Hello,

We sell tea ware to households and small guest houses, and we want to add a gas samovar: a water urn with a tap that stands on its own burner, with a teapot kept warm on top. We expect to sell 20,000 a year. It is a mid-priced product, but it stands on the table in front of guests, so it should shine and wipe clean.

One filling should boil at least 4.5 litres, within 40 minutes from cold. After that a low flame keeps it hot under a full teapot of 2 kg. It may be at most 400 mm wide over the handles and 410 mm high without the teapot, and weigh no more than 4.5 kg empty. The urn must lift off for filling at a sink, and people will carry it full with the teapot still on it. It must not shift when someone works the tap. Our tallest tea glass, 130 mm, has to stand on the table under the spout, and a 200 ml glass should fill within 15 seconds from a full urn.

It runs on natural gas at 18 mbar through a rubber hose of 8 mm bore, clipped on at the back. It is often used on terraces, so it must light without matches or a socket. If the flame goes out, the gas must shut off by itself. Brushing against the control must not open the gas, and a tug on the hose must not strain the gas parts. A hand reaching across for a glass must not land on the burner. A boil-over of 70 ml must stay clear of the burner and the gas parts.

A metalware maker will build it. Assembly is by hand with ordinary tools, and the tooling has to pay for itself at our volume.

Regards

**Design reasoning**

**1. What the brief loads and heats**

I fill the urn with 5 litres, which leaves some slack over the 4.5 asked. The empty urn weighs about 14 N, the water 49 N and the teapot 20 N. That is 83 N, or 42 N a handle. I drew the handles for 94 N each, twice their share of an urn filled to the mouth. That share is 47 N, so 45 N each would fall short.

Heating 5 litres by 85 K takes 5 × 4.19 × 85 = 1,780 kJ. If half the heat reaches the water, 1.9 kW does it in about 31 minutes.

**2. A wide urn, loose on a separate burner**

- **Fixed urn:** the user would carry burner and hose to the sink, so the urn lifts off.
- **Central flue:** a 60 mm flue through the urn would take 0.4 litre and add a joint under water. A flat bottom over the flame avoids both.
- **Narrow urn:** at 180 mm diameter it would need 240 mm of height, and the product would pass 410 mm.
- **Wide urn:** at 280 mm the handles would just fit in 400 mm, but more than 1 litre would lie below the tap.

I choose 242 mm at the belly and 210 mm at the foot. A mean inner radius of about 113.5 mm over 151 mm of height holds 6.1 litres to the mouth. Five litres then have about 1.1 litres of room to boil in.

**3. Keeping a loose urn in place**

The cast iron pan support has four arms with R17 shoulders. A recess 3 mm deep in the urn's bottom drops over them, with 0.5 mm of play along an arm. To slide off, the urn must climb shoulders of 24 to 32 degrees. With friction 0.3 and half the weight on the slope, that takes 37 to 45 N full and 8 to 10 N empty. The tap lever needs 2 to 7 N.

Without stops, only friction would keep the urn from turning in its seat. The lever's push acts up to 170 mm from the urn's axis, which makes 340 to 1,190 N mm. Friction at 70 mm radius gives at most 0.3 × 63 × 70 = 1,320 N mm with 5 litres, but only about 460 once the water is down to the tap. A stiff tap could then turn the urn, so stops 2 mm high are pressed into its bottom, one each side of two opposite arms. They leave it about a degree of play. Even without friction under the urn, two of them share the push at 65 mm radius: 1,190 / (2 × 65) = 9 N each. To climb their 59-degree flanks, with friction 0.3 and half of the last 22 N on each, takes 11 × (1.67 + 0.3) / (1 − 0.3 × 1.67) = 43 N. Set down 1 to 14 degrees askew, the urn rocks on the stops until it is turned home. Farther askew it sits flat, but only friction holds it until a stop meets an arm.

A peg under each arm drops into a pocket of the drip tray, so the support cannot slide either. If it is put down at another angle it stands 4 mm high on its pegs and still clears the electrode's guard.

Three feet stand without rocking. The front pair puts the tipping line 59 mm from the axis. Empty, 41 N × 59 mm = 2,420 N mm resists the lever's 7 N × 197 mm = 1,380 N mm. The same push could also swing the base round its rear foot, 288 mm away. The front feet, 204 mm from it, carry 27 N and must grip with 7 × 288 / (27 × 204) = 0.37. Dry rubber does that, but a wet table must be tried.

**4. Burner and flame gap**

A 1.1 mm jet at 18 mbar passes about 0.053 litre of gas a second, or 1.9 kW at 36 MJ/m³. The mixing tube's 12 mm throat has 113 mm² against about 284 mm² of flame ports, a ratio of 0.40. The cap lies 16.5 mm below the urn.

Air enters through the vented floor and between the trays. A wire guard lets the exhaust out where a closed skirt would hold it in. Its top ring stands 3.2 mm clear of the urn's rim, because a rolled hoop is never quite round.

**5. One control that is locked, meters and fails safe**

Electronic flame control would need a battery, which runs down. A thermocouple holds a magnet valve open by its own current, and a piezo button makes the spark.

The cock is a greased taper plug in a forged brass body. At off, a cross pin sits in a notch 2 mm deep, so the knob must be pushed before it turns. The full push is 5.5 mm. It takes 9.5 N plus the magnet unit's spring, and it opens the valve. High is at 90 degrees and low at 150, where a 0.6 mm hole in series with the jet leaves about 28 % of the gas.

The hose tail is clamped in the housing's rear wall, so a tug goes into the housing. A bent pipe runs from there to the cock.

**6. Spills**

The drip tray's well is 6 mm deep and holds about 85 ml. Its lip round the burner stands 2 mm above the outer rim. The peg pockets run under the support's ring, so any overflow leaves outward. Water running down the urn's wall drips from its foot, at about 105 mm radius, onto the tray's rounded edge. From there it leaves over the shield and the housing's sloping shoulder.

**7. The tap**

A screw-down tap needs several turns and a soft washer in hot water. A lapped taper plug opens in a quarter turn, and a light 8 N spring takes up wear. With 121 mm of head, the 5.5 mm bore passes about 22 ml/s, so 200 ml takes about 9 seconds. The spout ends 154 mm above the table and 21 mm outside the base's rim, so a glass stands beside the base.

**8. Handles and lid**

The handles are phenolic, which conducts little heat. Each is screwed to a 2 mm stainless bracket on the urn. The load acts 52 mm from the wall: 94 × 52 = 4,890 N mm. Two feet, each with spot welds 10 mm apart, see about 244 N of pull per lower weld. The bolt sits 8 mm below the bracket's upper edge and sees 94 × 41 / 8 = 480 N, a small part of what an M4 bolt bears.

The lid lies loose, and its fluted crown lets steam out under the teapot, so the urn never holds pressure.

**Making it at 20,000 a year**

- **Urn shell:** 0.7 mm stainless 304, spun on a split mandrel because the mouth is narrower than the belly.
- **Bottom, lid, crown, housing:** stainless, drawn and, except for the bottom, pierced. Corner radii suit the draw, and holes come after it.
- **Floor:** galvanised steel, drawn.
- **Heat shield, tray, burner cap:** DC01 steel, drawn and enamelled, with rounded edges to hold the enamel.
- **Pan support:** sand cast and enamelled, with draft on the arms.
- **Guard:** 3 mm steel wire, resistance welded and chromed.
- **Burner body, tube, head:** die-cast aluminium. The guide cap is die-cast zinc.
- **Cock and tap bodies:** forged brass, machined, with lapped seats. Plugs, spindle, jet and hose tail are turned.
- **Handles and tap lever:** compression moulded. The gas knob (plated ABS) and lid knobs (glass-filled nylon) are injection moulded.
- **Handle brackets, ferrules, probe guards, guard clips, badge:** stamped and bent. The badge is then painted and printed with the hot-surface mark.
- **Small parts:** the push pin is cold headed, the feed pipe bent, the springs coiled, the feet moulded and the tap gasket cut from sheet.
- **Bought:** igniter, electrode, thermocouple, magnet unit, pipe fittings, O-rings, sealing washers, screws, nuts and spacers.

**Order of assembly**

1. Build the cock, test it for leaks and add the feed pipe.
2. Screw cock and burner into the housing, then fit the igniter.
3. Fit electrode and thermocouple to the tray, with sealing washers above and below their brackets' feet. Stack spacers, shield and tray, and screw them down.
4. Clamp the hose tail, tighten and leak-test both unions, and connect the leads.
5. Close the floor. Add badge, knob, guard with its three clips, burner head, cap and pan support. Set the spark gap to 3.5 mm with a gauge.
6. Weld brackets and bottom to the shell, polish, then fit handles and tap.
7. Weld crown to lid, add its knobs, and stack urn and lid on the base.

**Check against the brief**

| Target | Verdict |
|---|---|
| 4.5 litres a filling | Met: 5 litres, 6.1 to the mouth |
| Boils within 40 minutes | To be tested; about 31 expected |
| Low flame keeps it hot | To be tested, also in a terrace breeze, which the open guard lets through; about 0.5 kW |
| 400 mm wide, 410 mm high | Met: 358 and 365 mm |
| 4.5 kg empty | To be tested: 4.21 kg as drawn; the urn switch and the thermal cut-out are still to be weighed |
| Urn lifts off, stays put at the tap | Met on a dry table: lifts off, stays centred (8 N empty against the lever's 7 N), and its stops hold it against turning once it is turned home. The feet's grip on a wet table is to be tested |
| Carried full with teapot | To be tested: pull handles, bolts and bracket welds at 94 N a handle |
| 130 mm glass under the spout | Met: 154 mm |
| 200 ml in 15 seconds | To be tested; about 9 expected |
| 18 mbar gas, 8 mm hose at the back | Hose: met, with 10.4 mm barbs for the 8 mm bore. Gas: the jet is sized for 18 mbar, but the flame is to be tested |
| Lights without matches or socket, shuts off alone | To be tested on each unit |
| Control locked at off | Met: the knob must go in 2 mm, against a spring that starts at 4 N, before it turns |
| Hose tug kept off gas parts | To be tested: the housing takes the pull, but its 0.6 mm wall can flex and move the pipe's end |
| Hand kept off the burner | Met with the urn in place: three rings alone would leave 24.5 mm gaps that a finger passes, so two more in each narrow it to (24.5 − 6) / 3 = 6.2 mm. The flame must be tested inside this closer guard. Missed with the urn lifted off, as the top is then open. A switch in the housing must break the thermocouple's circuit when the urn is lifted. Still to be worked out are a plunger that the urn presses, its way past the tray without letting a boil-over through, and contacts that pass the thermocouple's 30 mV. The model below doesn't have this switch and must not be released without it. The cap stays hot once the flame is out, so the badge carries a printed hot-surface mark, and the buyer must be asked whether that is enough |
| 70 ml boil-over | To be tested: the well holds about 85 ml. Graphite washers seal the four fastener holes in it, above and below the brackets' feet, as water would creep past the probes' flats to a washer under the nut |
| Shines, wipes clean | Shines: met, with polished steel and chrome. Wiping round the guard and flutes is to be tested |
| Hand assembly, ordinary tools | To be tested on the first units |
| Mid price, tooling pays back | Not costed |

**Weak spots, open or to be mended**

- About 0.8 litre stays below the tap. It cannot be drawn, so 5 litres give 4.2, and the buyer must be asked whether that will do. It covers the bottom until it boils away, which at low flame takes about 0.8 × 2,260 / 0.25 = 7,200 s if half the heat reaches it. Nothing in the model then shuts the gas, so a thermal cut-out in the thermocouple's circuit must be worked out before release.
- Filled to the mouth by mistake, with the teapot on, the urn puts 47 N on each handle. Handles, bolts and welds are drawn for twice that, 94 N each, and must be pull-tested at it.
- An empty urn leaves its seat at 8 N, and a dry tap plug can need 7 N, so the plug must stay greased.
- The guard gets hot, and its heat at full flame must be measured. Lying loose, it could come off with the urn, so three clips hold it to the heat shield. Rings set farther out would leave the shield's edge and let a finger in beside the urn, so the mark on the badge warns of the guard too.

design.py (build123d, millimetres) builds the pieces and their assembly, and ends with product, the parts list, where each made piece names the folder of its shop programs. Its other words: bodies: what moves as one, the first standing still; joins: how the copies of a body hold; joints: a tree, each at 0 in the pose drawn; after: joints that move first; holds_by: the pair that keeps a setting, or hand, or load; loose: taken away before the rest moves; stops: copies that meet at the end of a range; followers: pushed along until they touch; springs: their two ends; cables: drawn only; order: each copy with the way it comes from, and how far; show: about six seconds of the product at work; gas: the working gas of a hot-air engine; carries: the load of its use; yearly: how many are made in a year; spec: the ratings, loads, sizes and flows of such a product. Part 1 of 2:

FILE: design.py
"""Six-litre gas samovar: a stainless urn with tap and teapot crown on a round burner base."""
from math import cos, degrees, radians, sin, sqrt, tan

from build123d import *


# Outlines are (r, z) or (r, z, corner radius). A sheet's outline is one of its faces; the metal lies to the right of it.
SHEET = 0.6

# Housing, floor and feet
FOOT_D, FOOT_H, FOOT_R, FOOT_HOLE = 15, 6, 118, 7
HOUSING_Z, HOUSING_H, HOUSING_R, RIM_R = 7, 86, 125.5, 131
HOUSING = [(0, HOUSING_H), (103, HOUSING_H, 2), (104.5, 83, 2.5), (HOUSING_R, 74, 18), (HOUSING_R, 12.5, 2), (RIM_R, 9, 2.5), (RIM_R, 0)]
DECK_Z = HOUSING_Z + HOUSING_H
DECK_HOLE, DECK_VENT, DECK_VENTS = 66, 16, PolarLocations(58, 10).locations
FLOOR_R, FLOOR_T = RIM_R - SHEET - 0.2, 1
FLOOR = [(FLOOR_R, 9.5), (FLOOR_R, 0, 2), (104, 0, 4), (98, 3, 4), (0, 3)]
FLOOR_VENT, FLOOR_VENTS = 10, [Pos(0, 0, FLOOR[-1][1]) * p for r, n in ((85, 24), (62, 18), (39, 12)) for p in PolarLocations(r, n).locations]
FOOT_ANGLES, RIM_SCREW_Z, RIM_HOLE, CLINCH_D = (-30, 90, 210), 11, 3.6, 4.2
CONTROL_Z = 49
BADGE_Z, BADGE_L, BADGE_H, BADGE_END, BADGE_CORNER, BADGE_T, TAB_W, TAB_L = 40, 82, 26, 18, 4, 0.5, 4, 4

# Heat shield, drip tray, guard and pan support
SPACER_H, SPACER_D, TRAY_HOLE = 9, 8, 5.5
TRAY_SCREWS = PolarLocations(95, 5, start_angle=-120, rotate=False).locations
SHIELD_R, SHIELD_EDGE, SHIELD_HOLE = 107.2, 5, 144
SHIELD_Z = DECK_Z + SPACER_H + SHEET
SHIELD = [(0, 0), (SHIELD_R, 0, SHIELD_EDGE), (SHIELD_R, -7.5)]
TRAY_R, TRAY_HOLE_D, WELL = 105.5, 68, 6
TRAY_Z = SHIELD_Z + SPACER_H + SHEET
TRAY_WELL = [(0, 2), (36.5, 2, 1.8), (38.5, -WELL, 1.5), (73, -WELL, 4), (81, 0, 4)]  # the lip round the burner stands above the rim, so spills run over outward
TRAY = TRAY_WELL + [(TRAY_R, 0, 4.5), (TRAY_R, -8.5)]
RING_R, GUARD_WIRE, RINGS, RING_PITCH, POST_END, SET_DOWN = 107.8, 3, 6, 55 / 6, 0.4, 0.3  # crossed wires sink into each other as they are welded
GUARD_Z = SHIELD_Z - SHIELD_EDGE + sqrt((SHIELD_EDGE + GUARD_WIRE / 2) ** 2 - (RING_R - SHIELD_R + SHIELD_EDGE) ** 2)
POST_Z, POST_R = GUARD_Z - GUARD_WIRE / 2 - 0.5, RING_R + GUARD_WIRE - SET_DOWN
TOP_RING_Z, TOP_RING_R = GUARD_Z + RINGS * RING_PITCH, POST_R  # it lies on the uprights' ends, not inside them, so that a rolled hoop clears the urn
POST_L = TOP_RING_Z - GUARD_WIRE / 2 - POST_Z
GUARD_CLIP_T, GUARD_CLIP_ARC, GUARD_CLIPS = 0.5, 4, (45, 165, 285)
CLIP_IN, CLIP_OUT, CLIP_UNDER, CLIP_OVER = SHIELD_R - SHEET - 0.6, RING_R + GUARD_WIRE / 2 + 0.1, SHIELD[-1][1], GUARD_Z + GUARD_WIRE / 2 - SHIELD_Z
GUARD_CLIP = [(CLIP_IN, CLIP_UNDER + 0.8), (CLIP_IN, CLIP_UNDER, 0.5), (CLIP_OUT, CLIP_UNDER, 0.5), (CLIP_OUT, CLIP_OVER, 0.5), (RING_R - 1, CLIP_OVER)]  # hooked behind the shield's skirt and sprung over the lowest ring
SUPPORT_H, ARMS, ARM_T, ARM_DRAFT, ARM_BLEND = 41, 4, 7.2, 1.5, 2.5
PEG_H, PEGS = 4, PolarLocations(85, ARMS).locations  # a peg under each arm drops into a pocket of the tray; at any other turn the pegs hold the arms above the electrode's guard
PEG, PEG_POCKET = [(0, 0), (3.4, 0), (3, -PEG_H, 1), (0, -PEG_H)], [(0, -PEG_H - 0.4), (4, -PEG_H - 0.4, 2), (7.8, -0.1, 2), (10.5, 0.4)]
SUPPORT_RING = [(83.8, 0), (89.5, 0), (88.9, 11.5, 0.8), (84.4, 11.5, 0.8)]
ARM_UNDER = [(25, 36.5), (65, 33, 6), (67, 0)]
ARM = [(88.2, 0), (86.5, SUPPORT_H, 17), (26, SUPPORT_H, 1.5)] + ARM_UNDER

# Burner
BURNER_Z, BURNER_TOP, BURNER_R, BURNER_SEAT = 72, 56.5, 32, 29.5
BURNER = [(0, -15), (4.5, -15), (17, -14, 3), (18.5, 36, 5), (BURNER_R, 47, 3), (BURNER_R, BURNER_TOP)]
BURNER_ROOM = [(0, -12.3), (14, -11.3, 1.5), (16, 37.2, 7), (BURNER_SEAT - 0.4, 48, 1.5), (BURNER_SEAT, BURNER_TOP)]
BURNER_SCREW, SOCKET_END, SOCKET_D, SOCKET_L = 40, 27, 21, 10
TUBE_L, THROAT_D = 46, 12
HEAD_R, HEAD_H, PORTS, PORT_W, PORT_H, LUG_L = 33, 7, 30, 1.8, 5.2, 7
HEAD_SPIGOT, KEY_W = 4, 3  # a rib in the burner's collar keys the head by a notch under its lug
CAP_T, CAP_R = 1.2, 37.5
CAP = [(0, CAP_T), (CAP_R, CAP_T, 3.6), (CAP_R, -2.6)]
BRACKET_T, SEAL_T, PROBE_HOLE, M4_HOLE = 0.8, 0.5, 6.5, 4.5  # a seal lies above and below the bracket's foot at each hole
PROBE_FLATS, PROBE_SLOT = 4.6, (5, PROBE_HOLE, 1.2)  # each probe's shank has two flats, in a slot of its bracket
FORK_AT, FORK_FOOT, FORK_H, PRONG_X, PRONG_W, FORK_HOLES = (0, 46), 20, 42, 20, 11, ((-18, 12), (18, 12))
HOOD_AT, HOOD_FOOT, HOOD_H, HOOD_W, HOOD_HOLES = (-41, 22), 28, 32, 16, ((0, 10), (0, 22))
SPARK_GAP, SPARK_PORT, SENSOR_GAP, SENSOR_PORT = 3.5, 102, 3.5, 138  # each tip faces the port at that angle; the wire is set to a gauge once the head is on

# Gas cock: z runs out along the spindle from the body's front face, x points up
COCK_X, COCK_L, COCK_R, EAR_X, RISER_D, BALL_D = 110, 56, 10, 15, 3.8, 4
COCK_TAPER, COCK_SEAT_D, COCK_SEAT_L, PORT_Z = 1 / 6, 12, 21, -13.5
PORT_D, PORT_AT, LOW_D, LOW_AT, GROOVE_R = 2.5, 80, 0.6, 136, 3.95  # from the plug's main port a vee groove tapers out toward its low-flame hole
VALVE_Z, VALVE_D, CHAMBER_D, MAGNET_Z, INLET_Z, INLET_END = -25, 6, 13, -44, -31, 22
JET_X, JET_Z, JET_D, RISER_TOP = BURNER_Z - CONTROL_Z, -25, 1.1, DECK_Z - SHEET - CONTROL_Z
PUSH, NOTCH, DETENT, HIGH, LOW = 5.5, 2, 0.4, 90, 150
PLAY = 0.04  # both taper plugs are lapped to their seats and lie on a film of grease, which is drawn as play
PIN_D, PIN_Z, SLOT_W, PLUG_TOP, WELL_Z, SPINDLE_Z = 2.5, 8.75, 2.7, 9.5, -7.5, 6
PUSH_PIN_D, PUSH_PIN_L, PUSH_HEAD_D, PUSH_HEAD_H, GUIDE_FLANGE = 2.5, 28, 5.5, 1, 3
SPRING_D, SPRING_WIRE, SPRING_FREE, SPRING_L = 6.5, 0.6, 15.5, SPINDLE_Z - PUSH_HEAD_H - WELL_Z - 1  # between two washers; 4 N at rest, 9.5 N pushed
SPINDLE_D, SPINDLE_FLAT, KNOB_Z, SPINDLE_END, NOSE_D = 8, 2.5, 26, 42, 13
KNOB_R, KNOB_SKIRT, KNOB_WALL = 18.5, 4.5, 2
HUB_R, HUB_Z, CLIP_T, SEAT_DRAFT = 6.3, 0.5, 0.45, 0.55
KNOB_GRIP = [(KNOB_SKIRT, -17, 17, 18), (12, -15.8, 15.8, 14.5), (17, -14.5, 13.5, 13), (20, -13.5, 9.5, 11.5), (21.5, -11.5, 5, 8)]  # z, from x, to x, width
PIPE_D, PIPE_BORE, PIPE_BEND, PIPE_Y = 6, 4, 20, 62  # a soft tube, from a bulkhead hose tail in the rear wall to the cock
UNION_D, UNION_THREAD, UNION_CONE, UNION_DEPTH, UNION_WAY = 10, 8, 9.5, 14, 4.5  # its two ports: M10x1 with a 60 degree cone, for a DIN 3862 ring and a DIN 3871 nut
BULKHEAD_D, BULKHEAD_L = 14, 20.5  # M14x1
IGNITER_HOLE, IGNITER_STROKE = 18.3, 8

# Urn
URN_T, URN_FOOT, URN_HEEL, URN_LEAN, RECESS = 0.7, 105, 7, 10, 3
URN_Z = TRAY_Z + SUPPORT_H - RECESS
BELLY_Z, BELLY_R, SHOULDER_LEAN, SHOULDER_Z = 105, 85, 23, 156.5
KNEE_Z = BELLY_Z + BELLY_R * sin(radians(SHOULDER_LEAN - URN_LEAN) / 2) / cos(radians(SHOULDER_LEAN + URN_LEAN) / 2)
KNEE_R = URN_FOOT + (KNEE_Z - URN_HEEL) * tan(radians(URN_LEAN))
URN_R = KNEE_R + BELLY_R - (KNEE_Z - BELLY_Z) / tan(radians(SHOULDER_LEAN - URN_LEAN) / 2)
MOUTH_R, LEDGE_Z = 70, 154.5
URN = [(MOUTH_R, LEDGE_Z), (79, LEDGE_Z, 1.5), (80.5, 159, 2.2), (KNEE_R - (SHOULDER_Z - KNEE_Z) * tan(radians(SHOULDER_LEAN)), SHOULDER_Z, 24), (KNEE_R, KNEE_Z, BELLY_R), (URN_FOOT, URN_HEEL, 10), (URN_FOOT, 2.5)]
BOTTOM_R = URN_FOOT + URN_T + 0.1
RECESS_R = 80  # the recess drops over the shoulders of the pan support's arms and centres the urn
BOTTOM = [(BOTTOM_R, 5.5), (BOTTOM_R, 0, 2.2), (RECESS_R, 0, 3), (RECESS_R - RECESS, RECESS, 3), (0, RECESS)]
TURN_STOP, TURN_STOPS = [(6, 0), (5, 0, 0.8), (3.8, -2, 1.5), (0, -2)], [Pos(x, y, RECESS) for x in (-65, 65) for y in (-8.6, 8.6)]  # pressed in beside two opposite arms, so that the urn cannot turn
LID_SLOPE, LID_TOP, NECK_R, LID_R, STEAM_D = 27, 27, 35, 77.5, 50
LID = [(0, LID_TOP), (NECK_R + 0.5, LID_TOP, 2), (LID_R, LID_TOP - (LID_R - NECK_R - 0.5) * tan(radians(LID_SLOPE)), 2.5), (LID_R, 0.1)]
LID_KNOB_R, LID_HOLE, VENT_R, VENT_D, VENT_ANGLE = 62, 3.8, 57, 6, 7
LID_KNOB = [(0, 0), (5.8, 0), (7.3, 11, 4), (13.5, 13.2), (13.7, 14.3), (14.6, 14.6), (14.5, 17.2, 1), (11.5, 17.2, 1), (4, 13, 6), (0, 13)]
LID_KNOB_PILOT = [(0, 0), (1.45, 0), (1.3, 10.5), (0, 10.5)]
CROWN = [(55.5, 30), (55.5, 34.6, 1.4), (NECK_R, 17.2, 26), (NECK_R - 0.4, 0, 1.8), (0, 0)]
FLUTES, FLUTE_ENDS, FLUTE_R = 8, ((37, 11), (52.5, 31.6)), 4
FERRULE_L, FERRULE_W, FERRULE_H, FERRULE_T, FERRULE_BEND, FERRULE_SEAM = 15, 46, 18, 0.5, 1, 0.5
HAT_T, HAT_H, HAT_W, HAT_TOP, HAT_FOOT, COLLAR_H, BOLT_D = 2, 16, 18, 11, 21.5, 1.6, 4
POCKET_X, POCKET_W = 16.5, 9  # the bolt's head lies in a pocket that opens downward, out of the fingers' reach
HANDLE_L, HANDLE_W, HANDLE_EDGE, EYE_X, EYE_L, EYE_W = 58, 84, 2.2, 21, 25, 56

# Tap: origin at the middle of its ball, z along the plug
TAP_Z, TAP_REACH, GASKET_D, GASKET_T, GASKET_GAP = 26.5, 22.5, (16, 25), 4, 2.9  # the nut clamps the wall to a collar inside the gasket, as high as the gap
BALL_R, FLANGE_R, TAIL_D, TAIL_PITCH, TAIL_L, TAIL_FLATS, TAP_HOLE = 12, 13.5, 13.157, 1.337, 12, 11.5, 13.5  # the tail is G1/4, keyed in the wall by two flats
NECK_D, NECK_TOP, TAP_FOOT = 13.5, 15.5, -10.5
SPOUT_D, SPOUT_OUT, SPOUT_END, WATER_D = 11.5, 19, -18, 5.5
TAP_TAPER, TAP_SEAT_D, TAP_SEAT_END, STOP_Z, STOP_D, STOP_DEPTH, TAP_TURN = 1 / 10, 11.4, -8, 14, 3, 8.2, 90
TAP_DRAW = 2  # room for the plug to sink as it wears
TAP_SPRING_D, TAP_SPRING_WIRE, TAP_SPRING_FREE, TAP_SPRING_L = 8, 0.7, 9.8, 5.3  # draws the plug into its seat with 8 N
TAP_HEAD_R, LEVER_Z, LEVER_X, LEVER_L = 8.3, 24.5, 6, 38.5

UP, DOWN = (Align.CENTER, Align.CENTER, Align.MIN), (Align.CENTER, Align.CENTER, Align.MAX)


def line(points, close=False):
    """A line through the points, with its corners rounded."""
    path = Wire.make_polygon([p[:2] for p in points], close)
    for x, y, radius in (p for p in points if len(p) == 3):
        path = path.fillet_2d(radius, [path.vertices().sort_by_distance((x, y))[0]])
    return path


def beside(points, t):
    """The line that runs t to the right of the given one."""
    ways = [(Vector(b[:2]) - Vector(a[:2])).normalized() for a, b in zip(points, points[1:])]
    out = []
    for p, a, b in zip(points, ways[:1] + ways, ways + ways[-1:]):
        q = Vector(p[:2]) + (a + b).cross(Vector(0, 0, t)) / (1 + a.dot(b))
        out.append((q.X, q.Y, *(radius + (t if a.cross(b).Z > 0 else -t) for radius in p[2:])))
    return out


def section(points, t=0):
    """The face inside an outline, or the section of a sheet of thickness t."""
    return Face(line(points + beside(points, t)[::-1] if t else points, True))


def turned(points, t=0):
    """That section, revolved about z."""
    with BuildPart() as p:
        with BuildSketch(Plane.XZ):
            add(section(points, t))
        revolve(axis=Axis.Z)
    return p.part


def bore(d, depth, *places, point=False):
    """The room of a hole down the z axis of each place; point: it ends in the drill's point."""
    return [place * turned([(0, 0), (d / 2, 0), (d / 2, -depth), (0, -depth - 0.3 * d * point)]) for place in places]


def tapped(place, d, pitch, thread, depth, point=True):
    return bore(d, thread, place) + bore(d - pitch, depth, place, point=point)


def on_wall(angle, z, r):
    """A place on an upright round wall: z points outward, y upward."""
    return Rot(0, 0, angle) * Pos(r, 0, z) * Rot(90, 90, 0)


def on_lid(angle, r):
    """A place on the lid's cone, with z square to it."""
    return Rot(0, 0, angle) * Pos(r, 0, LID_TOP - (r - LID[1][0]) * tan(radians(LID_SLOPE))) * Rot(0, LID_SLOPE, 0)


COCK = Plane((COCK_X, 0, CONTROL_Z), x_dir=(0, 0, 1), z_dir=(1, 0, 0)).location
INLET = Pos(0, -INLET_END, INLET_Z) * Rot(90, 0, 0)
BULKHEAD, TAIL_PORT = on_wall(90, CONTROL_Z, HOUSING_R), Pos(0, 0, -BULKHEAD_L) * Rot(180, 0, 0)
UNIONS = [COCK * INLET, BULKHEAD * TAIL_PORT]
TAP_SEAT = Pos(0, -URN_FOOT - (TAP_Z - URN_HEEL) * tan(radians(URN_LEAN)), TAP_Z) * Rot(90 + URN_LEAN, 0, 0)
WATERWAY = Rot(90 + URN_LEAN, 0, 0)
TAP = Pos((Pos(0, 0, URN_Z) * TAP_SEAT * Pos(0, 0, GASKET_GAP + TAP_REACH)).position)
ELBOW = (WATERWAY * Pos(0, 0, SPOUT_OUT)).position
STOP_NOTCH = Rot(0, 0, 45) * Pos(-STOP_D / 2, -STOP_D / 2, STOP_Z - STOP_D / 2 - TAP_DRAW)
LID_KNOBS = [on_lid(a, LID_KNOB_R) for a in (0, 180)]
LID_VENTS = [on_lid(-90 + a, VENT_R) for a in (-VENT_ANGLE, VENT_ANGLE)]
FORK_PLACES, HOOD_PLACES = ([Pos(*at) * Pos(*hole) for hole in holes] for at, holes in ((FORK_AT, FORK_HOLES), (HOOD_AT, HOOD_HOLES)))
FEET, RIM_SCREWS = [Rot(0, 0, a) * Pos(FOOT_R) for a in FOOT_ANGLES], [on_wall(a, RIM_SCREW_Z, RIM_R) for a in FOOT_ANGLES]
DECK_HOLES = [(DECK_HOLE, [Pos()]), (DECK_VENT, DECK_VENTS), (TRAY_HOLE, [*TRAY_SCREWS, Pos(COCK_X + PORT_Z)]), (M4_HOLE, [Pos(-BURNER_SCREW), Pos(BURNER_SCREW)])]
WALL_HOLES = [(BULKHEAD_D + 0.3, BULKHEAD), (NOSE_D + 0.3, on_wall(0, CONTROL_Z, HOUSING_R)), (IGNITER_HOLE, on_wall(180, CONTROL_Z, HOUSING_R)), *[(RIM_HOLE, at) for at in RIM_SCREWS]]
TRAY_HOLES = [(TRAY_HOLE_D, [Pos(0, 0, TRAY[0][1])]), (TRAY_HOLE, TRAY_SCREWS), *[(d, [Pos(0, 0, -WELL) * at for at in pair]) for d, *pair in zip((PROBE_HOLE, M4_HOLE), FORK_PLACES, HOOD_PLACES)]]
BADGE_HALF = degrees(BADGE_L / 2 / HOUSING_R)
TABS = [on_wall(-90 + side * BADGE_HALF, 0, HOUSING_R) * Rot(0, 0, 90 - 90 * side) for side in (-1, 1)]
TAB = [(0, BADGE_T), (1.3, BADGE_T, 2 * BADGE_T), (1.3 + TAB_L * sin(radians(BADGE_HALF)), BADGE_T - TAB_L * cos(radians(BADGE_HALF)))]
TAB_SLOT, TAB_SLOT_X = (1.8, TAB_W + 1), HOUSING_R * sin(radians(BADGE_HALF)) + 1


def make_housing():
    with BuildPart() as p:
        add(turned(HOUSING, SHEET))
        for d, places in DECK_HOLES:
            with Locations([Pos(0, 0, HOUSING_H) * at for at in places]):
                Hole(d / 2, 2)
        for d, at in WALL_HOLES:
            with Locations(Pos(0, 0, -HOUSING_Z) * at):
                Hole(d / 2, 3)
        with BuildSketch(Plane.XZ):
            with Locations([(x, BADGE_Z - HOUSING_Z) for x in (-TAB_SLOT_X, TAB_SLOT_X)]):
                RectangleRounded(*TAB_SLOT, 0.4)
        extrude(amount=RIM_R, mode=Mode.SUBTRACT)
    return p.part


def make_floor():
    with BuildPart() as p:
        add(turned(FLOOR, FLOOR_T))
        with Locations(FLOOR_VENTS):
            Hole(FLOOR_VENT / 2, 5)
        with Locations(FEET):
            Hole(FOOT_HOLE / 2, 2)
        with Locations([Pos(0, 0, -FOOT_H) * at for at in RIM_SCREWS]):
            Hole(CLINCH_D / 2, 3)
    return p.part


FOOT_HOLLOW = [(0, 3.5), (2.6, 3.5, 0.6), (3, 0)]


def make_foot():
    r, stem, top = FOOT_D / 2, FOOT_HOLE / 2, FOOT_H + FLOOR_T
    with BuildPart() as p:
        add(turned([*FOOT_HOLLOW, (r - 0.3, 0, 1.5), (r, FOOT_H), (stem, FOOT_H), (stem, top), (stem + 0.7, top), (stem + 0.7, top + 0.6), (stem - 1, top + 3), (0, top + 3)]))
    return p.part

def badge_face(length):
    half = length / 2
    with BuildSketch() as s:
        with BuildLine():
            ThreePointArc((-half, BADGE_END / 2), (0, BADGE_H / 2), (half, BADGE_END / 2))
            Line((half, -BADGE_END / 2), (half, BADGE_END / 2))
            ThreePointArc((half, -BADGE_END / 2), (0, -BADGE_H / 2), (-half, -BADGE_END / 2))
            Line((-half, -BADGE_END / 2), (-half, BADGE_END / 2))
        make_face()
        fillet(s.vertices(), BADGE_CORNER)
    return s.sketch


def make_badge():
    with BuildPart() as p:
        with BuildSketch(Plane.XZ.rotated((0, 0, -90 - BADGE_HALF))):
            with Locations((HOUSING_R + BADGE_T / 2, 0)):
                Rectangle(BADGE_T, 2 * BADGE_H)
        revolve(axis=Axis.Z, revolution_arc=2 * BADGE_HALF)
        with BuildSketch(Plane.XZ):
            add(badge_face(2 * (HOUSING_R + BADGE_T) * sin(radians(BADGE_HALF)) + 0.02))
        extrude(amount=2 * HOUSING_R, mode=Mode.INTERSECT)
        with BuildSketch(*[Plane(tab * Rot(90, 0, 0)) for tab in TABS]):
            add(section(TAB, BADGE_T))
        extrude(amount=TAB_W / 2, both=True)
    return p.part


def make_shield():
    with BuildPart() as p:
        add(turned(SHIELD, SHEET))
        Hole(SHIELD_HOLE / 2, 2)
        with Locations(TRAY_SCREWS):
            Hole(TRAY_HOLE / 2, 2)
    return p.part


def peg_pockets(t):
    """The room above the tray's pockets, down to a depth t in the sheet; each opens into the well."""
    half = beside(PEG_POCKET, t) + [(PEG_POCKET[-1][0], 1), (0, 1)]
    with BuildPart() as p:
        with BuildSketch(Plane.YZ):
            add(section(half))
        revolve(axis=Axis.Z, revolution_arc=-180)
        with BuildSketch(Plane.YZ):
            add(section(half))
            mirror(about=Plane.YZ)
        extrude(amount=-15)
    return [at * p.part for at in PEGS]


def make_tray():
    with BuildPart() as p:
        add(turned(TRAY + [(0, TRAY[-1][1])]))
        add(peg_pockets(0), mode=Mode.SUBTRACT)
        add(turned(beside(TRAY, SHEET) + [(0, TRAY[-1][1])]) - peg_pockets(SHEET), mode=Mode.SUBTRACT)
        for d, places in TRAY_HOLES:
            with Locations(places):
                Hole(d / 2, 10)
    return p.part


def make_ring():
    with BuildPart() as p:
        Torus(RING_R, GUARD_WIRE / 2)
    return p.part


def make_top_ring():
    with BuildPart() as p:
        Torus(TOP_RING_R, GUARD_WIRE / 2)
    return p.part


def make_post():
    with BuildPart() as p:
        Cylinder(GUARD_WIRE / 2, POST_L, align=UP)
        chamfer(p.edges().filter_by(GeomType.CIRCLE), POST_END)
    return p.part

def make_guard_clip():
    with BuildPart() as p:
        with BuildSketch(Plane.XZ):
            add(section(GUARD_CLIP, GUARD_CLIP_T))
        revolve(axis=Axis.Z, revolution_arc=GUARD_CLIP_ARC)
    return p.part


def make_support():
    with BuildPart() as arm:
        with BuildSketch(Plane.XZ):
            add(section(ARM))
        extrude(amount=ARM_T, both=True)
        with BuildSketch(Plane.YZ):
            Trapezoid(ARM_T, SUPPORT_H + 1, 90 - ARM_DRAFT, align=(Align.CENTER, Align.MIN))
        extrude(amount=100, mode=Mode.INTERSECT)
        inside, top = SUPPORT_RING[-1][:2]
        blend = [(ARM_T, top - 2), (ARM_T, top - 0.1), (ARM_T / 2 - 0.4, top - 0.1, ARM_BLEND), (ARM_T / 2 - 0.6, top + 4)]  # where the arm meets the ring
        with BuildSketch(Plane.YZ.offset(inside)):
            add(section(blend + [(-y, *rest) for y, *rest in blend[::-1]]))
        extrude(amount=3)
    with BuildPart() as p:
        add(turned(SUPPORT_RING))
        with PolarLocations(0, ARMS):
            add(arm.part)
        with Locations(PEGS):
            add(turned(PEG))
    return p.part


def burner_outside():
    under = DECK_Z - SHEET - BURNER_Z
    with BuildPart() as p:
        add(turned(BURNER + [(0, BURNER_TOP)]))
        with Locations(Rot(0, 90, 0)):
            Cone(13.4, 13, SOCKET_END, align=UP)
        with BuildSketch(Plane.XZ):  # arms under the deck
            with Locations((0, under - 3)):
                RectangleRounded(2 * BURNER_SCREW + 12, 6, 1.5)
        extrude(amount=6, both=True, taper=1)
    return p.part


SOCKET = Pos(SOCKET_END) * Rot(0, 90, 0)
SOCKET_CORE = [(0, -19), (8.9, -19), (9.3, -SOCKET_L), (9.7, -SOCKET_L), (10.1, 0)]  # as cast
BURNER_TAPS = [(Pos(x, 0, DECK_Z - SHEET - BURNER_Z), 4, 0.7, 6.5) for x in (-BURNER_SCREW, BURNER_SCREW)]


def burner_room():
    with BuildPart() as p:
        add(turned(BURNER_ROOM + [(0, BURNER_TOP)]))
        with BuildSketch(Plane.XY.offset(BURNER_TOP - 0.5)):
            with Locations((BURNER_SEAT, 0)):
                RectangleRounded(6, KEY_W, 1)
        extrude(amount=-12, taper=-3, mode=Mode.SUBTRACT)
    return p.part


def make_burner():
    with BuildPart() as p:
        add(burner_outside())
        add(burner_room(), mode=Mode.SUBTRACT)
        add(SOCKET * turned(SOCKET_CORE + [(0, 0)]), mode=Mode.SUBTRACT)
        add(bore(SOCKET_D, SOCKET_L - 1, SOCKET), mode=Mode.SUBTRACT)
        for place, d, _, depth in BURNER_TAPS:
            add(bore(d, depth, place), mode=Mode.SUBTRACT)
    return p.part


# The venturi: its knurled spigot is pressed into the socket; bell mouth, throat and diffuser lie inside
SPIGOT = [(SOCKET_D / 2 - 0.3, -7), (SOCKET_D / 2 + 0.025, -6), (SOCKET_D / 2 + 0.025, 0), (12, 0)]
VENTURI = [(11.9, 2), (10.3, 3, 0.8), (9.3, TUBE_L), (7.8, TUBE_L), (THROAT_D / 2 - 0.1, TUBE_L - 6, 12), (8.8, -7)]


def make_tube():
    return turned(SPIGOT + VENTURI)


def make_head():
    with BuildPart() as p:
        add(turned([(26.6, -HEAD_SPIGOT), (BURNER_SEAT - 0.7, -HEAD_SPIGOT), (BURNER_SEAT - 0.5, 0, 0.5), (HEAD_R, 0), (HEAD_R - 0.3, HEAD_H), (29, HEAD_H), (28.6, HEAD_H - PORT_H), (26.3, 0)]))
        with BuildSketch(Plane.XY.offset(HEAD_H - PORT_H)):  # flame ports
            with PolarLocations(HEAD_R - 2, PORTS, start_angle=180 / PORTS):
                Rectangle(8, PORT_W - 0.25)
        extrude(amount=PORT_H, taper=-3, mode=Mode.SUBTRACT)
        with BuildSketch():
            with Locations((HEAD_R + LUG_L / 2 - 2, 0)):
                RectangleRounded(LUG_L + 4, 7, 1.5)
        extrude(amount=HEAD_H - PORT_H, taper=3)
        with BuildSketch(Plane.XZ):  # the lug's gusset
            Polygon((HEAD_R - 1, 1), (HEAD_R + 4, 1), (HEAD_R - 1, 4.5), align=None)
        extrude(amount=1.5, both=True, taper=2)
        with BuildSketch():  # the notch for the key
            with Locations((BURNER_SEAT, 0)):
                Rectangle(8, KEY_W + 0.8)
        extrude(amount=-HEAD_SPIGOT, taper=-3, mode=Mode.SUBTRACT)
    return p.part


def make_cap():
    with BuildPart() as p:
        add(turned(CAP, CAP_T))
    return p.part


def bracket(upright, width, foot, holes):
    """An angle of thin sheet: its foot runs along +y with a probe's slot and a screw's hole, its upright has the given outline."""
    with BuildPart() as p:
        with BuildSketch(Plane.YZ):
            add(section([(foot, 0), (0, 0, 2 * BRACKET_T), (0, 60)], BRACKET_T))
        extrude(amount=width, both=True)
        with BuildSketch(Plane.XZ):
            add(section(upright))
        extrude(amount=-foot, mode=Mode.INTERSECT)
        fillet(p.edges().filter_by(Axis.Z).group_by(Axis.Y)[-1], 3)
        with BuildSketch():
            with Locations(holes[0]):
                RectangleRounded(*PROBE_SLOT)
            with Locations(holes[1]):
                Circle(M4_HOLE / 2)
        extrude(amount=BRACKET_T, mode=Mode.SUBTRACT)
    return p.part


FORK_W = 2 * PRONG_X + PRONG_W - 3
FORK_SIDE = [(FORK_W / 2, 0), (FORK_W / 2, 10), (PRONG_X + PRONG_W / 2 + 1, FORK_H, 2), (PRONG_X - PRONG_W / 2 + 1, FORK_H, 2), (FORK_W / 2 - PRONG_W, 10, 2)]
FORK = FORK_SIDE + [(-x, *rest) for x, *rest in FORK_SIDE[::-1]]
HOOD = [(-HOOD_W / 2, 0), (HOOD_W / 2, 0), (HOOD_W / 2, HOOD_H, 5), (-HOOD_W / 2, HOOD_H, 8)]


def make_fork():
    return bracket(FORK, FORK_W, FORK_FOOT, FORK_HOLES)


def make_hood():
    return bracket(HOOD, HOOD_W, HOOD_FOOT, HOOD_HOLES)


def seat_r(z):
    return (COCK_SEAT_D + z * COCK_TAPER) / 2


def cock_forging():
    """The cock's body as forged, parted on its XZ plane, with stock on each end."""
    def boss(r, length):
        return turned([(0, 0), (r, 0), (r, length + 1.2, 1), (0, length + 2)])
    with BuildPart() as p:
        add(turned([(0, -COCK_L - 2.2), (COCK_R, -COCK_L - 1.2, 1), (COCK_R, 1.2, 1), (0, 2.2)]))
        add(Pos(0, 0, PORT_Z) * Rot(0, 90, 0) * boss(5.5, RISER_TOP))
        add(Pos(JET_X, 0, PORT_Z) * Rot(180, 0, 0) * boss(5.2, PORT_Z - JET_Z))
        add(Pos(0, 0, -3.5) * Rot(0, 90, 0) * turned([(0, -EAR_X - 5.5), (5, -EAR_X - 4.5, 3), (5, EAR_X + 4.5, 3), (0, EAR_X + 5.5)]))
        add(INLET * turned([(0, -INLET_END), (8.8, -INLET_END), (7.3, 0, 1), (0, 0)]))
    return p.part


COCK_FRONT = [(0, 0), (seat_r(0), 0), (seat_r(-COCK_SEAT_L), -COCK_SEAT_L), (VALVE_D / 2, -COCK_SEAT_L), (VALVE_D / 2, VALVE_Z + 1.15)]
COCK_REAR = [(4.5, VALVE_Z + 0.25), (CHAMBER_D / 2, VALVE_Z - 0.45), (CHAMBER_D / 2, MAGNET_Z + 1.1), (CHAMBER_D / 2 + 0.4, MAGNET_Z), (0, MAGNET_Z)]  # a cone for the disc's edge; a lead-in for the O-ring
UNION_CORE, UNION_BORE = (UNION_D - 1) / 2, (PIPE_D + 0.1) / 2
UNION = [(UNION_CORE, 0), (UNION_CORE, -UNION_CONE), (UNION_BORE, -UNION_CONE - (UNION_CORE - UNION_BORE) / tan(radians(30)))]
JET_SEAT, COCK_BACK = Pos(JET_X, 0, JET_Z) * Rot(180, 0, 0), Pos(0, 0, -COCK_L) * Rot(180, 0, 0)
RISER, RISER_END = Pos(-COCK_R, 0, PORT_Z) * Rot(0, -90, 0), Pos(RISER_TOP, 0, PORT_Z) * Rot(0, 90, 0)
INLET_L, RISER_L = INLET_END - 4, COCK_R + JET_X + 1
COCK_TAPS = {  # place, thread, pitch, depth of thread, depth drilled
    "cap": (COCK_BACK, 16, 1, 10, COCK_L + MAGNET_Z, False), "jet": (JET_SEAT, 6, 0.75, 7, 12), "mount": (RISER_END, 5, 0.8, 9, 11),
    "upper ear": (Pos(EAR_X), 3, 0.5, 6, 7.5), "lower ear": (Pos(-EAR_X), 3, 0.5, 10, 12)}


def union_port(place, length):
    """The room of a port for the feed pipe, with a gas way of that length."""
    return [place * turned([(0, 0), *UNION, (UNION_BORE, -UNION_DEPTH), (0, -UNION_DEPTH)]), *bore(UNION_D, UNION_THREAD, place), *bore(UNION_WAY, length, place, point=True)]


def make_cock_body():
    with BuildPart() as p:
        add(cock_forging())
        for face in (Plane.XY, Plane((0, 0, -COCK_L), z_dir=(0, 0, -1)), Plane(RISER_END)):
            split(bisect_by=face, keep=Keep.BOTTOM)
        add(turned(COCK_FRONT + COCK_REAR), mode=Mode.SUBTRACT)
        add(bore(14, 4, JET_SEAT * Pos(0, 0, 4)), mode=Mode.SUBTRACT)
        add(bore(BALL_D - 0.03, 6, RISER) + bore(RISER_D, RISER_L, RISER, point=True), mode=Mode.SUBTRACT)
        add(union_port(INLET, INLET_L), mode=Mode.SUBTRACT)
        for hole in COCK_TAPS.values():
            add(tapped(*hole), mode=Mode.SUBTRACT)
    return p.part


COCK_PLUG_END = 1.5 - COCK_SEAT_L
COCK_PLUG = [(0, COCK_PLUG_END), (seat_r(COCK_PLUG_END) - PLAY / 2, COCK_PLUG_END), (seat_r(0) - PLAY / 2, 0), (seat_r(0) - PLAY / 2, PLUG_TOP), (0, PLUG_TOP)]
PLUG_BORES = [(SPINDLE_D + 0.1, PLUG_TOP - WELL_Z), (4.9, PLUG_TOP - WELL_Z + 2.3), (PUSH_PIN_D + 0.1, 22)]  # for spindle, O-ring and push pin
LEAD_IN_R = 2.8  # the mouth of the O-ring's bore, a 60 degree cone
LEAD_IN_Z = WELL_Z - LEAD_IN_R / tan(radians(30))
PLUG_WAY, PLUG_PORTS = (5, 8), [(d, on_wall(-angle, PORT_Z, 5)) for angle, d in ((PORT_AT, PORT_D), (LOW_AT, LOW_D))]
GROOVE_X = GROOVE_R / tan(radians(PORT_AT))
SLOT_Z = PIN_Z - PIN_D / 2 - PUSH


def make_cock_plug():
    with BuildPart() as p:
        add(turned(COCK_PLUG))
        for d, depth in PLUG_BORES:
            add(bore(d, depth, Pos(0, 0, PLUG_TOP)), mode=Mode.SUBTRACT)
        add(turned([(0, WELL_Z), (LEAD_IN_R, WELL_Z), (0, LEAD_IN_Z)]), mode=Mode.SUBTRACT)
        add(bore(*PLUG_WAY, Pos(0, 0, COCK_PLUG_END) * Rot(180, 0, 0)), mode=Mode.SUBTRACT)
        for d, place in PLUG_PORTS:
            add(bore(d, 5, place), mode=Mode.SUBTRACT)
        with BuildSketch(Plane.YZ.offset(GROOVE_X)):
            Polygon((-GROOVE_R, PORT_Z), (-GROOVE_R - 2, PORT_Z + 2), (-GROOVE_R - 2, PORT_Z - 2), align=None)
        extrude(amount=-6, mode=Mode.SUBTRACT)
        with Locations((0, 0, SLOT_Z)):
            Box(20, SLOT_W, 10, align=UP, mode=Mode.SUBTRACT)
    return p.part


SPINDLE = [(0, SPINDLE_Z), (3.6, SPINDLE_Z), (SPINDLE_D / 2, SPINDLE_Z + 0.4), (SPINDLE_D / 2, SPINDLE_END - 0.6), (3.4, SPINDLE_END), (0, SPINDLE_END)]


def make_spindle():
    with BuildPart() as p:
        add(turned(SPINDLE))
        with Locations((SPINDLE_FLAT + 2, 0, KNOB_Z + HUB_Z)):
            Box(4, 10, 20, align=UP, mode=Mode.SUBTRACT)
        with Locations(on_wall(0, PIN_Z, 0)):
            Hole(PIN_D / 2 - 0.01, 5)
    return p.part


PUSH_PIN = [(0, -PUSH_PIN_L), (PUSH_PIN_D / 2, -PUSH_PIN_L, 0.4), (PUSH_PIN_D / 2, -PUSH_HEAD_H, 0.2), (PUSH_HEAD_D / 2, -PUSH_HEAD_H, 0.2), (PUSH_HEAD_D / 2, 0, 0.3), (0, 0)]


def make_push_pin():
    with BuildPart() as p:
        add(turned(PUSH_PIN))
    return p.part


def make_spring():
    return sleeve(SPRING_D - 2 * SPRING_WIRE, SPRING_D, SPRING_L)


ROOF, NOSE_Z = PIN_Z + PIN_D / 2, 17.5


def make_guide():
    with BuildPart() as p:  # only its nose shows
        with BuildSketch():
            SlotOverall(2 * EAR_X + 9, 10)
        extrude(amount=GUIDE_FLANGE, taper=2)
        add(turned([(0, 0), (11.6, 0), (11.2, ROOF + 1.5, 1.5), (NOSE_D / 2, ROOF + 1.5, 0.5), (NOSE_D / 2 - 0.15, NOSE_Z, 0.5), (0, NOSE_Z)]))
        add(turned([(0, 0), (9.6, 0), (9.35, ROOF - NOTCH), (6.4, ROOF - NOTCH), (6.3, ROOF, 0.3), (SPINDLE_D / 2 + 0.2, ROOF), (SPINDLE_D / 2 + 0.06, NOSE_Z), (0, NOSE_Z)]), mode=Mode.SUBTRACT)
        with BuildSketch(Plane.XY.offset(ROOF - NOTCH)):  # the notch that locks the pin at off
            Rectangle(9.3, PIN_D + 0.2, align=(Align.MIN, Align.CENTER))
        extrude(amount=NOTCH, taper=2, mode=Mode.SUBTRACT)
        with Locations(on_wall(HIGH, PIN_Z - NOTCH + DETENT, 0)):  # the detent at full flame
            Cylinder(PIN_D / 2, 9.2, align=UP, mode=Mode.SUBTRACT)
        with BuildSketch(Plane.XY.offset(ROOF - NOTCH)):  # the ribs that end the pin's track
            for angle, side in ((0, -1), (LOW, 1)):
                with Locations(Rot(0, 0, angle) * Pos(8.5, side * (PIN_D / 2 + 1.1))):
                    Rectangle(4, 2.2)
        extrude(amount=NOTCH - ROOF, taper=1)
        with PolarLocations(EAR_X, 2):
            Cone(1.8, 1.7, GUIDE_FLANGE, align=UP, mode=Mode.SUBTRACT)
    return p.part


def from_hex_bar(flats, outline, holes=()):
    with BuildPart() as p:
        with BuildSketch():
            RegularPolygon(flats / 2, 6, major_radius=False)
        extrude(amount=50, both=True)
        add(turned([(0, outline[0][1]), *outline, (0, outline[-1][1])]), mode=Mode.INTERSECT)
        for hole in holes:
            add(hole, mode=Mode.SUBTRACT)
    return p.part


# Turned from hexagon bar, z out from the face that they bear on
CAP_HEX, JET_HEX, TAIL_HEX = 17, 7, 17
CAP_SHANK, CAP_HEAD = [(7.2, -10.5), (7.2, -8), (8, -7.2), (8, -1), (7.2, -1), (7.2, 1), (10, 1)], [(10, 5), (8.4, 6)]  # M16x1; M8x1 inside, for the thermocouple
JET_SHANK, JET_HEAD = [(2.4, -5.5), (3, -4.9), (3, -1.3), (2.45, -1.3), (2.45, 0), (4.1, 0)], [(4.1, 4), (2, 5.5)]  # M6x0.75
JET_WAY, TAIL_WAY = (3, 8.2), (6, 28)  # drill, depth
TAIL_SHANK = [(6.3, -BULKHEAD_L), (7, 0.7 - BULKHEAD_L), (7, -2.1), (6.3, -2.1), (6.3, -0.5), (7, -0.5), (7, 0), (10, 0)]  # M14x1
TAIL_BARBS = [(10, 5), (8.4, 6), (4.4, 6), (4.4, 9), (5.2, 12), (4.4, 15), (5.2, 18), (4.4, 21), (5.2, 24), (4.2, 28)]  # for gas hose of 8 or 9 bore, with a clip
PIPE_START, PIPE_END = ((at * Pos(0, 0, -UNION_DEPTH)).position for at in UNIONS)
PIPE = [(x - PIPE_START.X, y - PIPE_START.Y, 0) for x, y in ((PIPE_START.X, PIPE_START.Y), (PIPE_START.X, PIPE_Y), (PIPE_END.X, PIPE_Y), (PIPE_END.X, PIPE_END.Y))]


def make_magnet_cap():
    return from_hex_bar(CAP_HEX, CAP_SHANK + CAP_HEAD, bore(8, 20, Pos(0, 0, CAP_HEAD[-1][1])))


def make_jet():
    return from_hex_bar(JET_HEX, JET_SHANK + JET_HEAD, bore(*JET_WAY, Pos(0, 0, JET_SHANK[0][1]) * Rot(180, 0, 0), point=True) + bore(JET_D, 20, Pos(0, 0, 10)))


def make_hose_tail():
    return from_hex_bar(TAIL_HEX, TAIL_SHANK + TAIL_BARBS, union_port(TAIL_PORT, BULKHEAD_L) + bore(*TAIL_WAY, Pos(0, 0, TAIL_BARBS[-1][1]), point=True))


def make_pipe():
    return wire(PIPE_D, PIPE, PIPE_BEND, PIPE_BORE)

def knob_form(wall):
    """The knob's skirt and grip, or with a wall the room inside them."""
    with BuildPart() as p:
        add(turned([(0, 0), (KNOB_R - wall, 0), (KNOB_R - wall - 0.3, KNOB_SKIRT - wall, 0.6), (0, KNOB_SKIRT - wall)]))
        for z, x0, x1, width in KNOB_GRIP:
            with BuildSketch(Plane.XY.offset(z - wall)):
                with Locations(((x0 + x1) / 2, 0)):
                    SlotOverall(x1 - x0 - 2 * wall, width - 2 * wall)
        loft()
    return p.part


def knob_seat(grow, draft=0):
    """The end of the 8 mm spindle with its flat, grown all round."""
    with BuildPart() as p:
        with BuildSketch():
            Circle(SPINDLE_D / 2 + grow)
            split(bisect_by=Plane.YZ.offset(SPINDLE_FLAT + grow), keep=Keep.BOTTOM)
        extrude(amount=SPINDLE_END - KNOB_Z, taper=draft)
    return p.part


def make_knob():
    with BuildPart() as p:
        add(knob_form(0))
        add(knob_form(KNOB_WALL) - Pos(0, 0, HUB_Z) * turned([(0, 0), (HUB_R, 0), (HUB_R + 0.25, 22), (0, 22)]), mode=Mode.SUBTRACT)
        add(knob_seat(CLIP_T, SEAT_DRAFT), mode=Mode.SUBTRACT)
        add(Pos(-0.7) * turned([(0, 1), (3.1, 1), (2.8, 19.4, 1), (0, 19.4)]), mode=Mode.SUBTRACT)
    return p.part


def tap_hole():
    with BuildSketch() as s:
        Circle(TAP_HOLE / 2)
        Rectangle(TAIL_FLATS + 0.2, 2 * TAP_HOLE, mode=Mode.INTERSECT)
    return s.sketch


def make_shell():
    with BuildPart() as p:
        add(turned(URN, URN_T))
        with BuildSketch(Plane(TAP_SEAT)):
            add(tap_hole())
        extrude(amount=3, both=True, mode=Mode.SUBTRACT)
    return p.part


def make_bottom():
    with BuildPart() as p:
        add(turned(BOTTOM, URN_T))
        with Locations(TURN_STOPS):
            Cylinder(TURN_STOP[0][0], 4, mode=Mode.SUBTRACT)
            add(turned(TURN_STOP, URN_T))
    return p.part


def make_lid():
    with BuildPart() as p:
        add(turned(LID, SHEET))
        Hole(STEAM_D / 2, 40)
        for d, places in ((LID_HOLE, LID_KNOBS), (VENT_D, LID_VENTS)):
            with Locations(places):
                Hole(d / 2, 2)
    return p.part


def flutes(grow):
    """The spindles that press the crown's flutes."""
    a, b = (Vector(r, 0, z) for r, z in FLUTE_ENDS)
    radius = ((b - a).length ** 2 / 4 + FLUTE_R**2) / (2 * FLUTE_R)
    with BuildPart() as p:
        with BuildSketch(Plane((a + b) / 2, x_dir=b - a, z_dir=(0, 1, 0))):
            with Locations((0, FLUTE_R - radius)):
                Circle(radius + grow)
            split(bisect_by=Plane.XZ, keep=Keep.BOTTOM)
        revolve(axis=Axis(a, b - a))
    return [place * p.part for place in PolarLocations(0, FLUTES).locations]


def make_crown():
    with BuildPart() as p:
        add(turned(beside(CROWN, SHEET / 2) + [(0, 40), (60, 40)]))
        add(Compound(flutes(SHEET)), mode=Mode.INTERSECT)
        add(turned(CROWN, SHEET))
        add(flutes(0), mode=Mode.SUBTRACT)
        Hole(STEAM_D / 2, 2)
    return p.part


def make_lid_knob():
    with BuildPart() as p:
        add(turned(LID_KNOB))
        add(turned(LID_KNOB_PILOT), mode=Mode.SUBTRACT)
    return p.part


HAT_LEAN = 7

HAT_ROOT = HAT_T - URN_R + (URN_R - HAT_W / 2 * sin(radians(HAT_LEAN))) / cos(radians(HAT_LEAN))
HAT_SIDE = [(HAT_TOP, HAT_W / 2, 2 * HAT_T), (HAT_ROOT, HAT_W / 2, HAT_T), (HAT_ROOT - (HAT_FOOT - HAT_W / 2) * tan(radians(HAT_LEAN)), HAT_FOOT)]
HAT = HAT_SIDE[::-1] + [(x, -y, *r) for x, y, *r in HAT_SIDE]


def make_hat():
    with BuildPart() as p:  # the handle's bracket
        with BuildSketch():
            add(section(HAT, HAT_T))
        extrude(amount=HAT_H / 2, both=True)
        with Locations(on_wall(0, 0, HAT_TOP - HAT_T)):
            Cylinder((BOLT_D + HAT_T) / 2, COLLAR_H, align=DOWN)
            Hole(BOLT_D / 2, 3)
    return p.part


def make_ferrule():
    with BuildPart() as p:
        with BuildSketch(Plane.YZ.offset(FERRULE_L)):
            RectangleRounded(FERRULE_W, FERRULE_H, FERRULE_BEND + FERRULE_T)
            RectangleRounded(FERRULE_W - 2 * FERRULE_T, FERRULE_H - 2 * FERRULE_T, FERRULE_BEND, mode=Mode.SUBTRACT)
            with Locations((0, -FERRULE_H / 2)):  # the seam
                Rectangle(FERRULE_SEAM, 2, mode=Mode.SUBTRACT)
        extrude(amount=-FERRULE_L - 4)
        add(Pos(-URN_R, 0, -BELLY_Z) * turned([(0, LEDGE_Z), *URN, (0, URN[-1][1])]), mode=Mode.SUBTRACT)
    return p.part


HANDLE_UNDER = [(FERRULE_L - 2, -10), (36, -2), (HANDLE_L + 2, 8.5)]
HANDLE_OVER = [(FERRULE_L - 2, 14), (36, 17), (HANDLE_L + 2, 25)]
HANDLE_PIN = Rot(0, 90, 0) * turned([(0, 0), (2.5, 0), (2.25, POCKET_X + 1), (0, POCKET_X + 1)])
HANDLE_SIDE = [(FERRULE_L - 0.4, HANDLE_W / 2 - 6, 9), (HANDLE_L - 5, HANDLE_W / 2 + 1, 20)]


def bolt_pocket():
    with BuildPart() as p:
        with BuildSketch(Plane.XY.offset(POCKET_W / 2)):
            with Locations((POCKET_X + 4, 0)):
                RectangleRounded(8, POCKET_W, 0.5)
        extrude(amount=-20, taper=-1)
    return p.part


def make_handle():
    with BuildPart() as p:
        with BuildSketch(Plane.XY.offset(-11)):
            add(section([(x, -y, r) for x, y, r in HANDLE_SIDE] + [(HANDLE_L + 1.5, 0, 120)] + HANDLE_SIDE[::-1]))
            with Locations((EYE_X + 0.2 + EYE_L / 2, 0)):
                RectangleRounded(EYE_L, EYE_W, 10, mode=Mode.SUBTRACT)
        extrude(amount=38)
        draft(p.faces().sort_by(Axis.Z)[1:-1], Plane.XY.offset(-11), 1)
        with BuildSketch(Plane.XZ):
            with BuildLine():
                under, over = ThreePointArc(HANDLE_UNDER), ThreePointArc(HANDLE_OVER)
                Line(under @ 0, over @ 0)
                Line(under @ 1, over @ 1)
            make_face()
        extrude(amount=HANDLE_W, both=True, mode=Mode.INTERSECT)
        fillet([e for f in p.faces() if abs(f.normal_at().Z) > 0.5 for e in f.edges()], HANDLE_EDGE)
        split(bisect_by=Plane.YZ.offset(FERRULE_L))
        with BuildSketch(Plane.YZ.offset(FERRULE_L + HANDLE_EDGE)):  # the neck in the ferrule, with a channel for the bracket
            RectangleRounded(FERRULE_W - 2 * FERRULE_T - 0.2, FERRULE_H - 2 * FERRULE_T - 0.2, 1.5)
        extrude(amount=HAT_TOP - 3 - FERRULE_L - HANDLE_EDGE, taper=1)
        with BuildSketch(Plane.YZ.offset(HAT_TOP)):
            Rectangle(HAT_W + 0.3, 2 * FERRULE_H)
        extrude(amount=-4, taper=-2, mode=Mode.SUBTRACT)
        add([HANDLE_PIN, bolt_pocket()], mode=Mode.SUBTRACT)
    return p.part


def tap_forging():
    """The tap's body as forged, parted on its YZ plane, with stock on tail, flange and ends."""
    with BuildPart() as p:
        Sphere(BALL_R, rotation=(0, 90, 0))
        add(WATERWAY * turned([(0, -TAP_REACH - TAIL_L - 2), (7.8, -TAP_REACH - TAIL_L - 1.2, 1), (9.6, -TAP_REACH - 1.7, 1.5), (FLANGE_R, -TAP_REACH - 1.1, 0.8), (FLANGE_R, 2.5 - TAP_REACH, 1.5), (7, 5.5 - TAP_REACH, 3), (7, -5), (0, -5)]))
        add(turned([(0, TAP_FOOT - 2), (NECK_D / 2, TAP_FOOT - 1.2, 1), (NECK_D / 2, NECK_TOP + 1.2, 1), (0, NECK_TOP + 2)]))
        with BuildSketch(Plane(WATERWAY).offset(8)):
            Circle(SPOUT_D / 2)
        start = (WATERWAY * Pos(0, 0, 8)).position
        sweep(path=Plane.YZ * line([(start.Y, start.Z), (ELBOW.Y, ELBOW.Z, 6.5), (ELBOW.Y, SPOUT_END)]))
        add(Pos(0, ELBOW.Y, SPOUT_END) * turned([(0, 0), (SPOUT_D / 2, 0), (SPOUT_D / 2, -1.2, 1), (0, -2)]))
    return p.part


def tap_r(z):
    return (TAP_SEAT_D - (NECK_TOP - z) * TAP_TAPER) / 2


TAIL = [(0, TAIL_L), (TAIL_D / 2 - 0.9, TAIL_L), (TAIL_D / 2, TAIL_L - 0.9), (TAIL_D / 2, GASKET_GAP), (GASKET_D[0] / 2, GASKET_GAP), (GASKET_D[0] / 2, 0), (FLANGE_R + 1, 0)]  # from the flange's back
TAIL_AT = WATERWAY * Pos(0, 0, -TAP_REACH) * Rot(180, 0, 0)
TAP_BORE = [(tap_r(NECK_TOP), NECK_TOP), (tap_r(TAP_SEAT_END), TAP_SEAT_END), (4.5, TAP_SEAT_END), (4.5, TAP_SEAT_END - 0.5), (2.75, TAP_SEAT_END - 0.5), (2.75, TAP_FOOT)]
WATER_HOLES = [(TAIL_AT * Pos(0, 0, TAIL_L), TAIL_L + TAP_REACH + SPOUT_OUT - 0.5), (Pos(0, ELBOW.Y, SPOUT_END) * Rot(180, 0, 0), ELBOW.Z - SPOUT_END - 0.5)]


def make_tap_body():
    with BuildPart() as p:
        add(tap_forging())
        add(TAIL_AT * turned(TAIL + [(FLANGE_R + 1, 20), (0, 20)]), mode=Mode.SUBTRACT)
        with Locations([TAIL_AT * Pos(side * (TAIL_FLATS / 2 + 1), 0, GASKET_GAP) for side in (-1, 1)]):
            Box(2, TAIL_D, TAIL_L, align=UP, mode=Mode.SUBTRACT)
        add(bore(16, 4, Pos(0, 0, NECK_TOP + 4), Pos(0, 0, TAP_FOOT), Pos(0, ELBOW.Y, SPOUT_END)), mode=Mode.SUBTRACT)
        add(turned([(0, NECK_TOP), *TAP_BORE, (0, TAP_FOOT)]), mode=Mode.SUBTRACT)
        for place, depth in WATER_HOLES:
            add(bore(WATER_D, depth, place, point=True), mode=Mode.SUBTRACT)
        with Locations(STOP_NOTCH):  # the quarter turn of the stop pin
            Box(10, 10, 6, align=Align.MIN, mode=Mode.SUBTRACT)
    return p.part


SPIGOT_D, CLIP_D, CLIP_GROOVE, CLIP_Z = 5, 4, 0.8, TAP_FOOT - TAP_SPRING_L - 1.7  # spring and washer bear on a DIN 6799 clip
TAP_PLUG_END, TAPER_END = CLIP_Z - 1.3, TAP_SEAT_END + TAP_DRAW
TAP_STEM = [(2, TAP_PLUG_END), (SPIGOT_D / 2, TAP_PLUG_END + 0.5), (SPIGOT_D / 2, TAPER_END), *[(tap_r(z) - PLAY / 2, z) for z in (TAPER_END, 17.5)], (TAP_HEAD_R, 21.4, 8)]
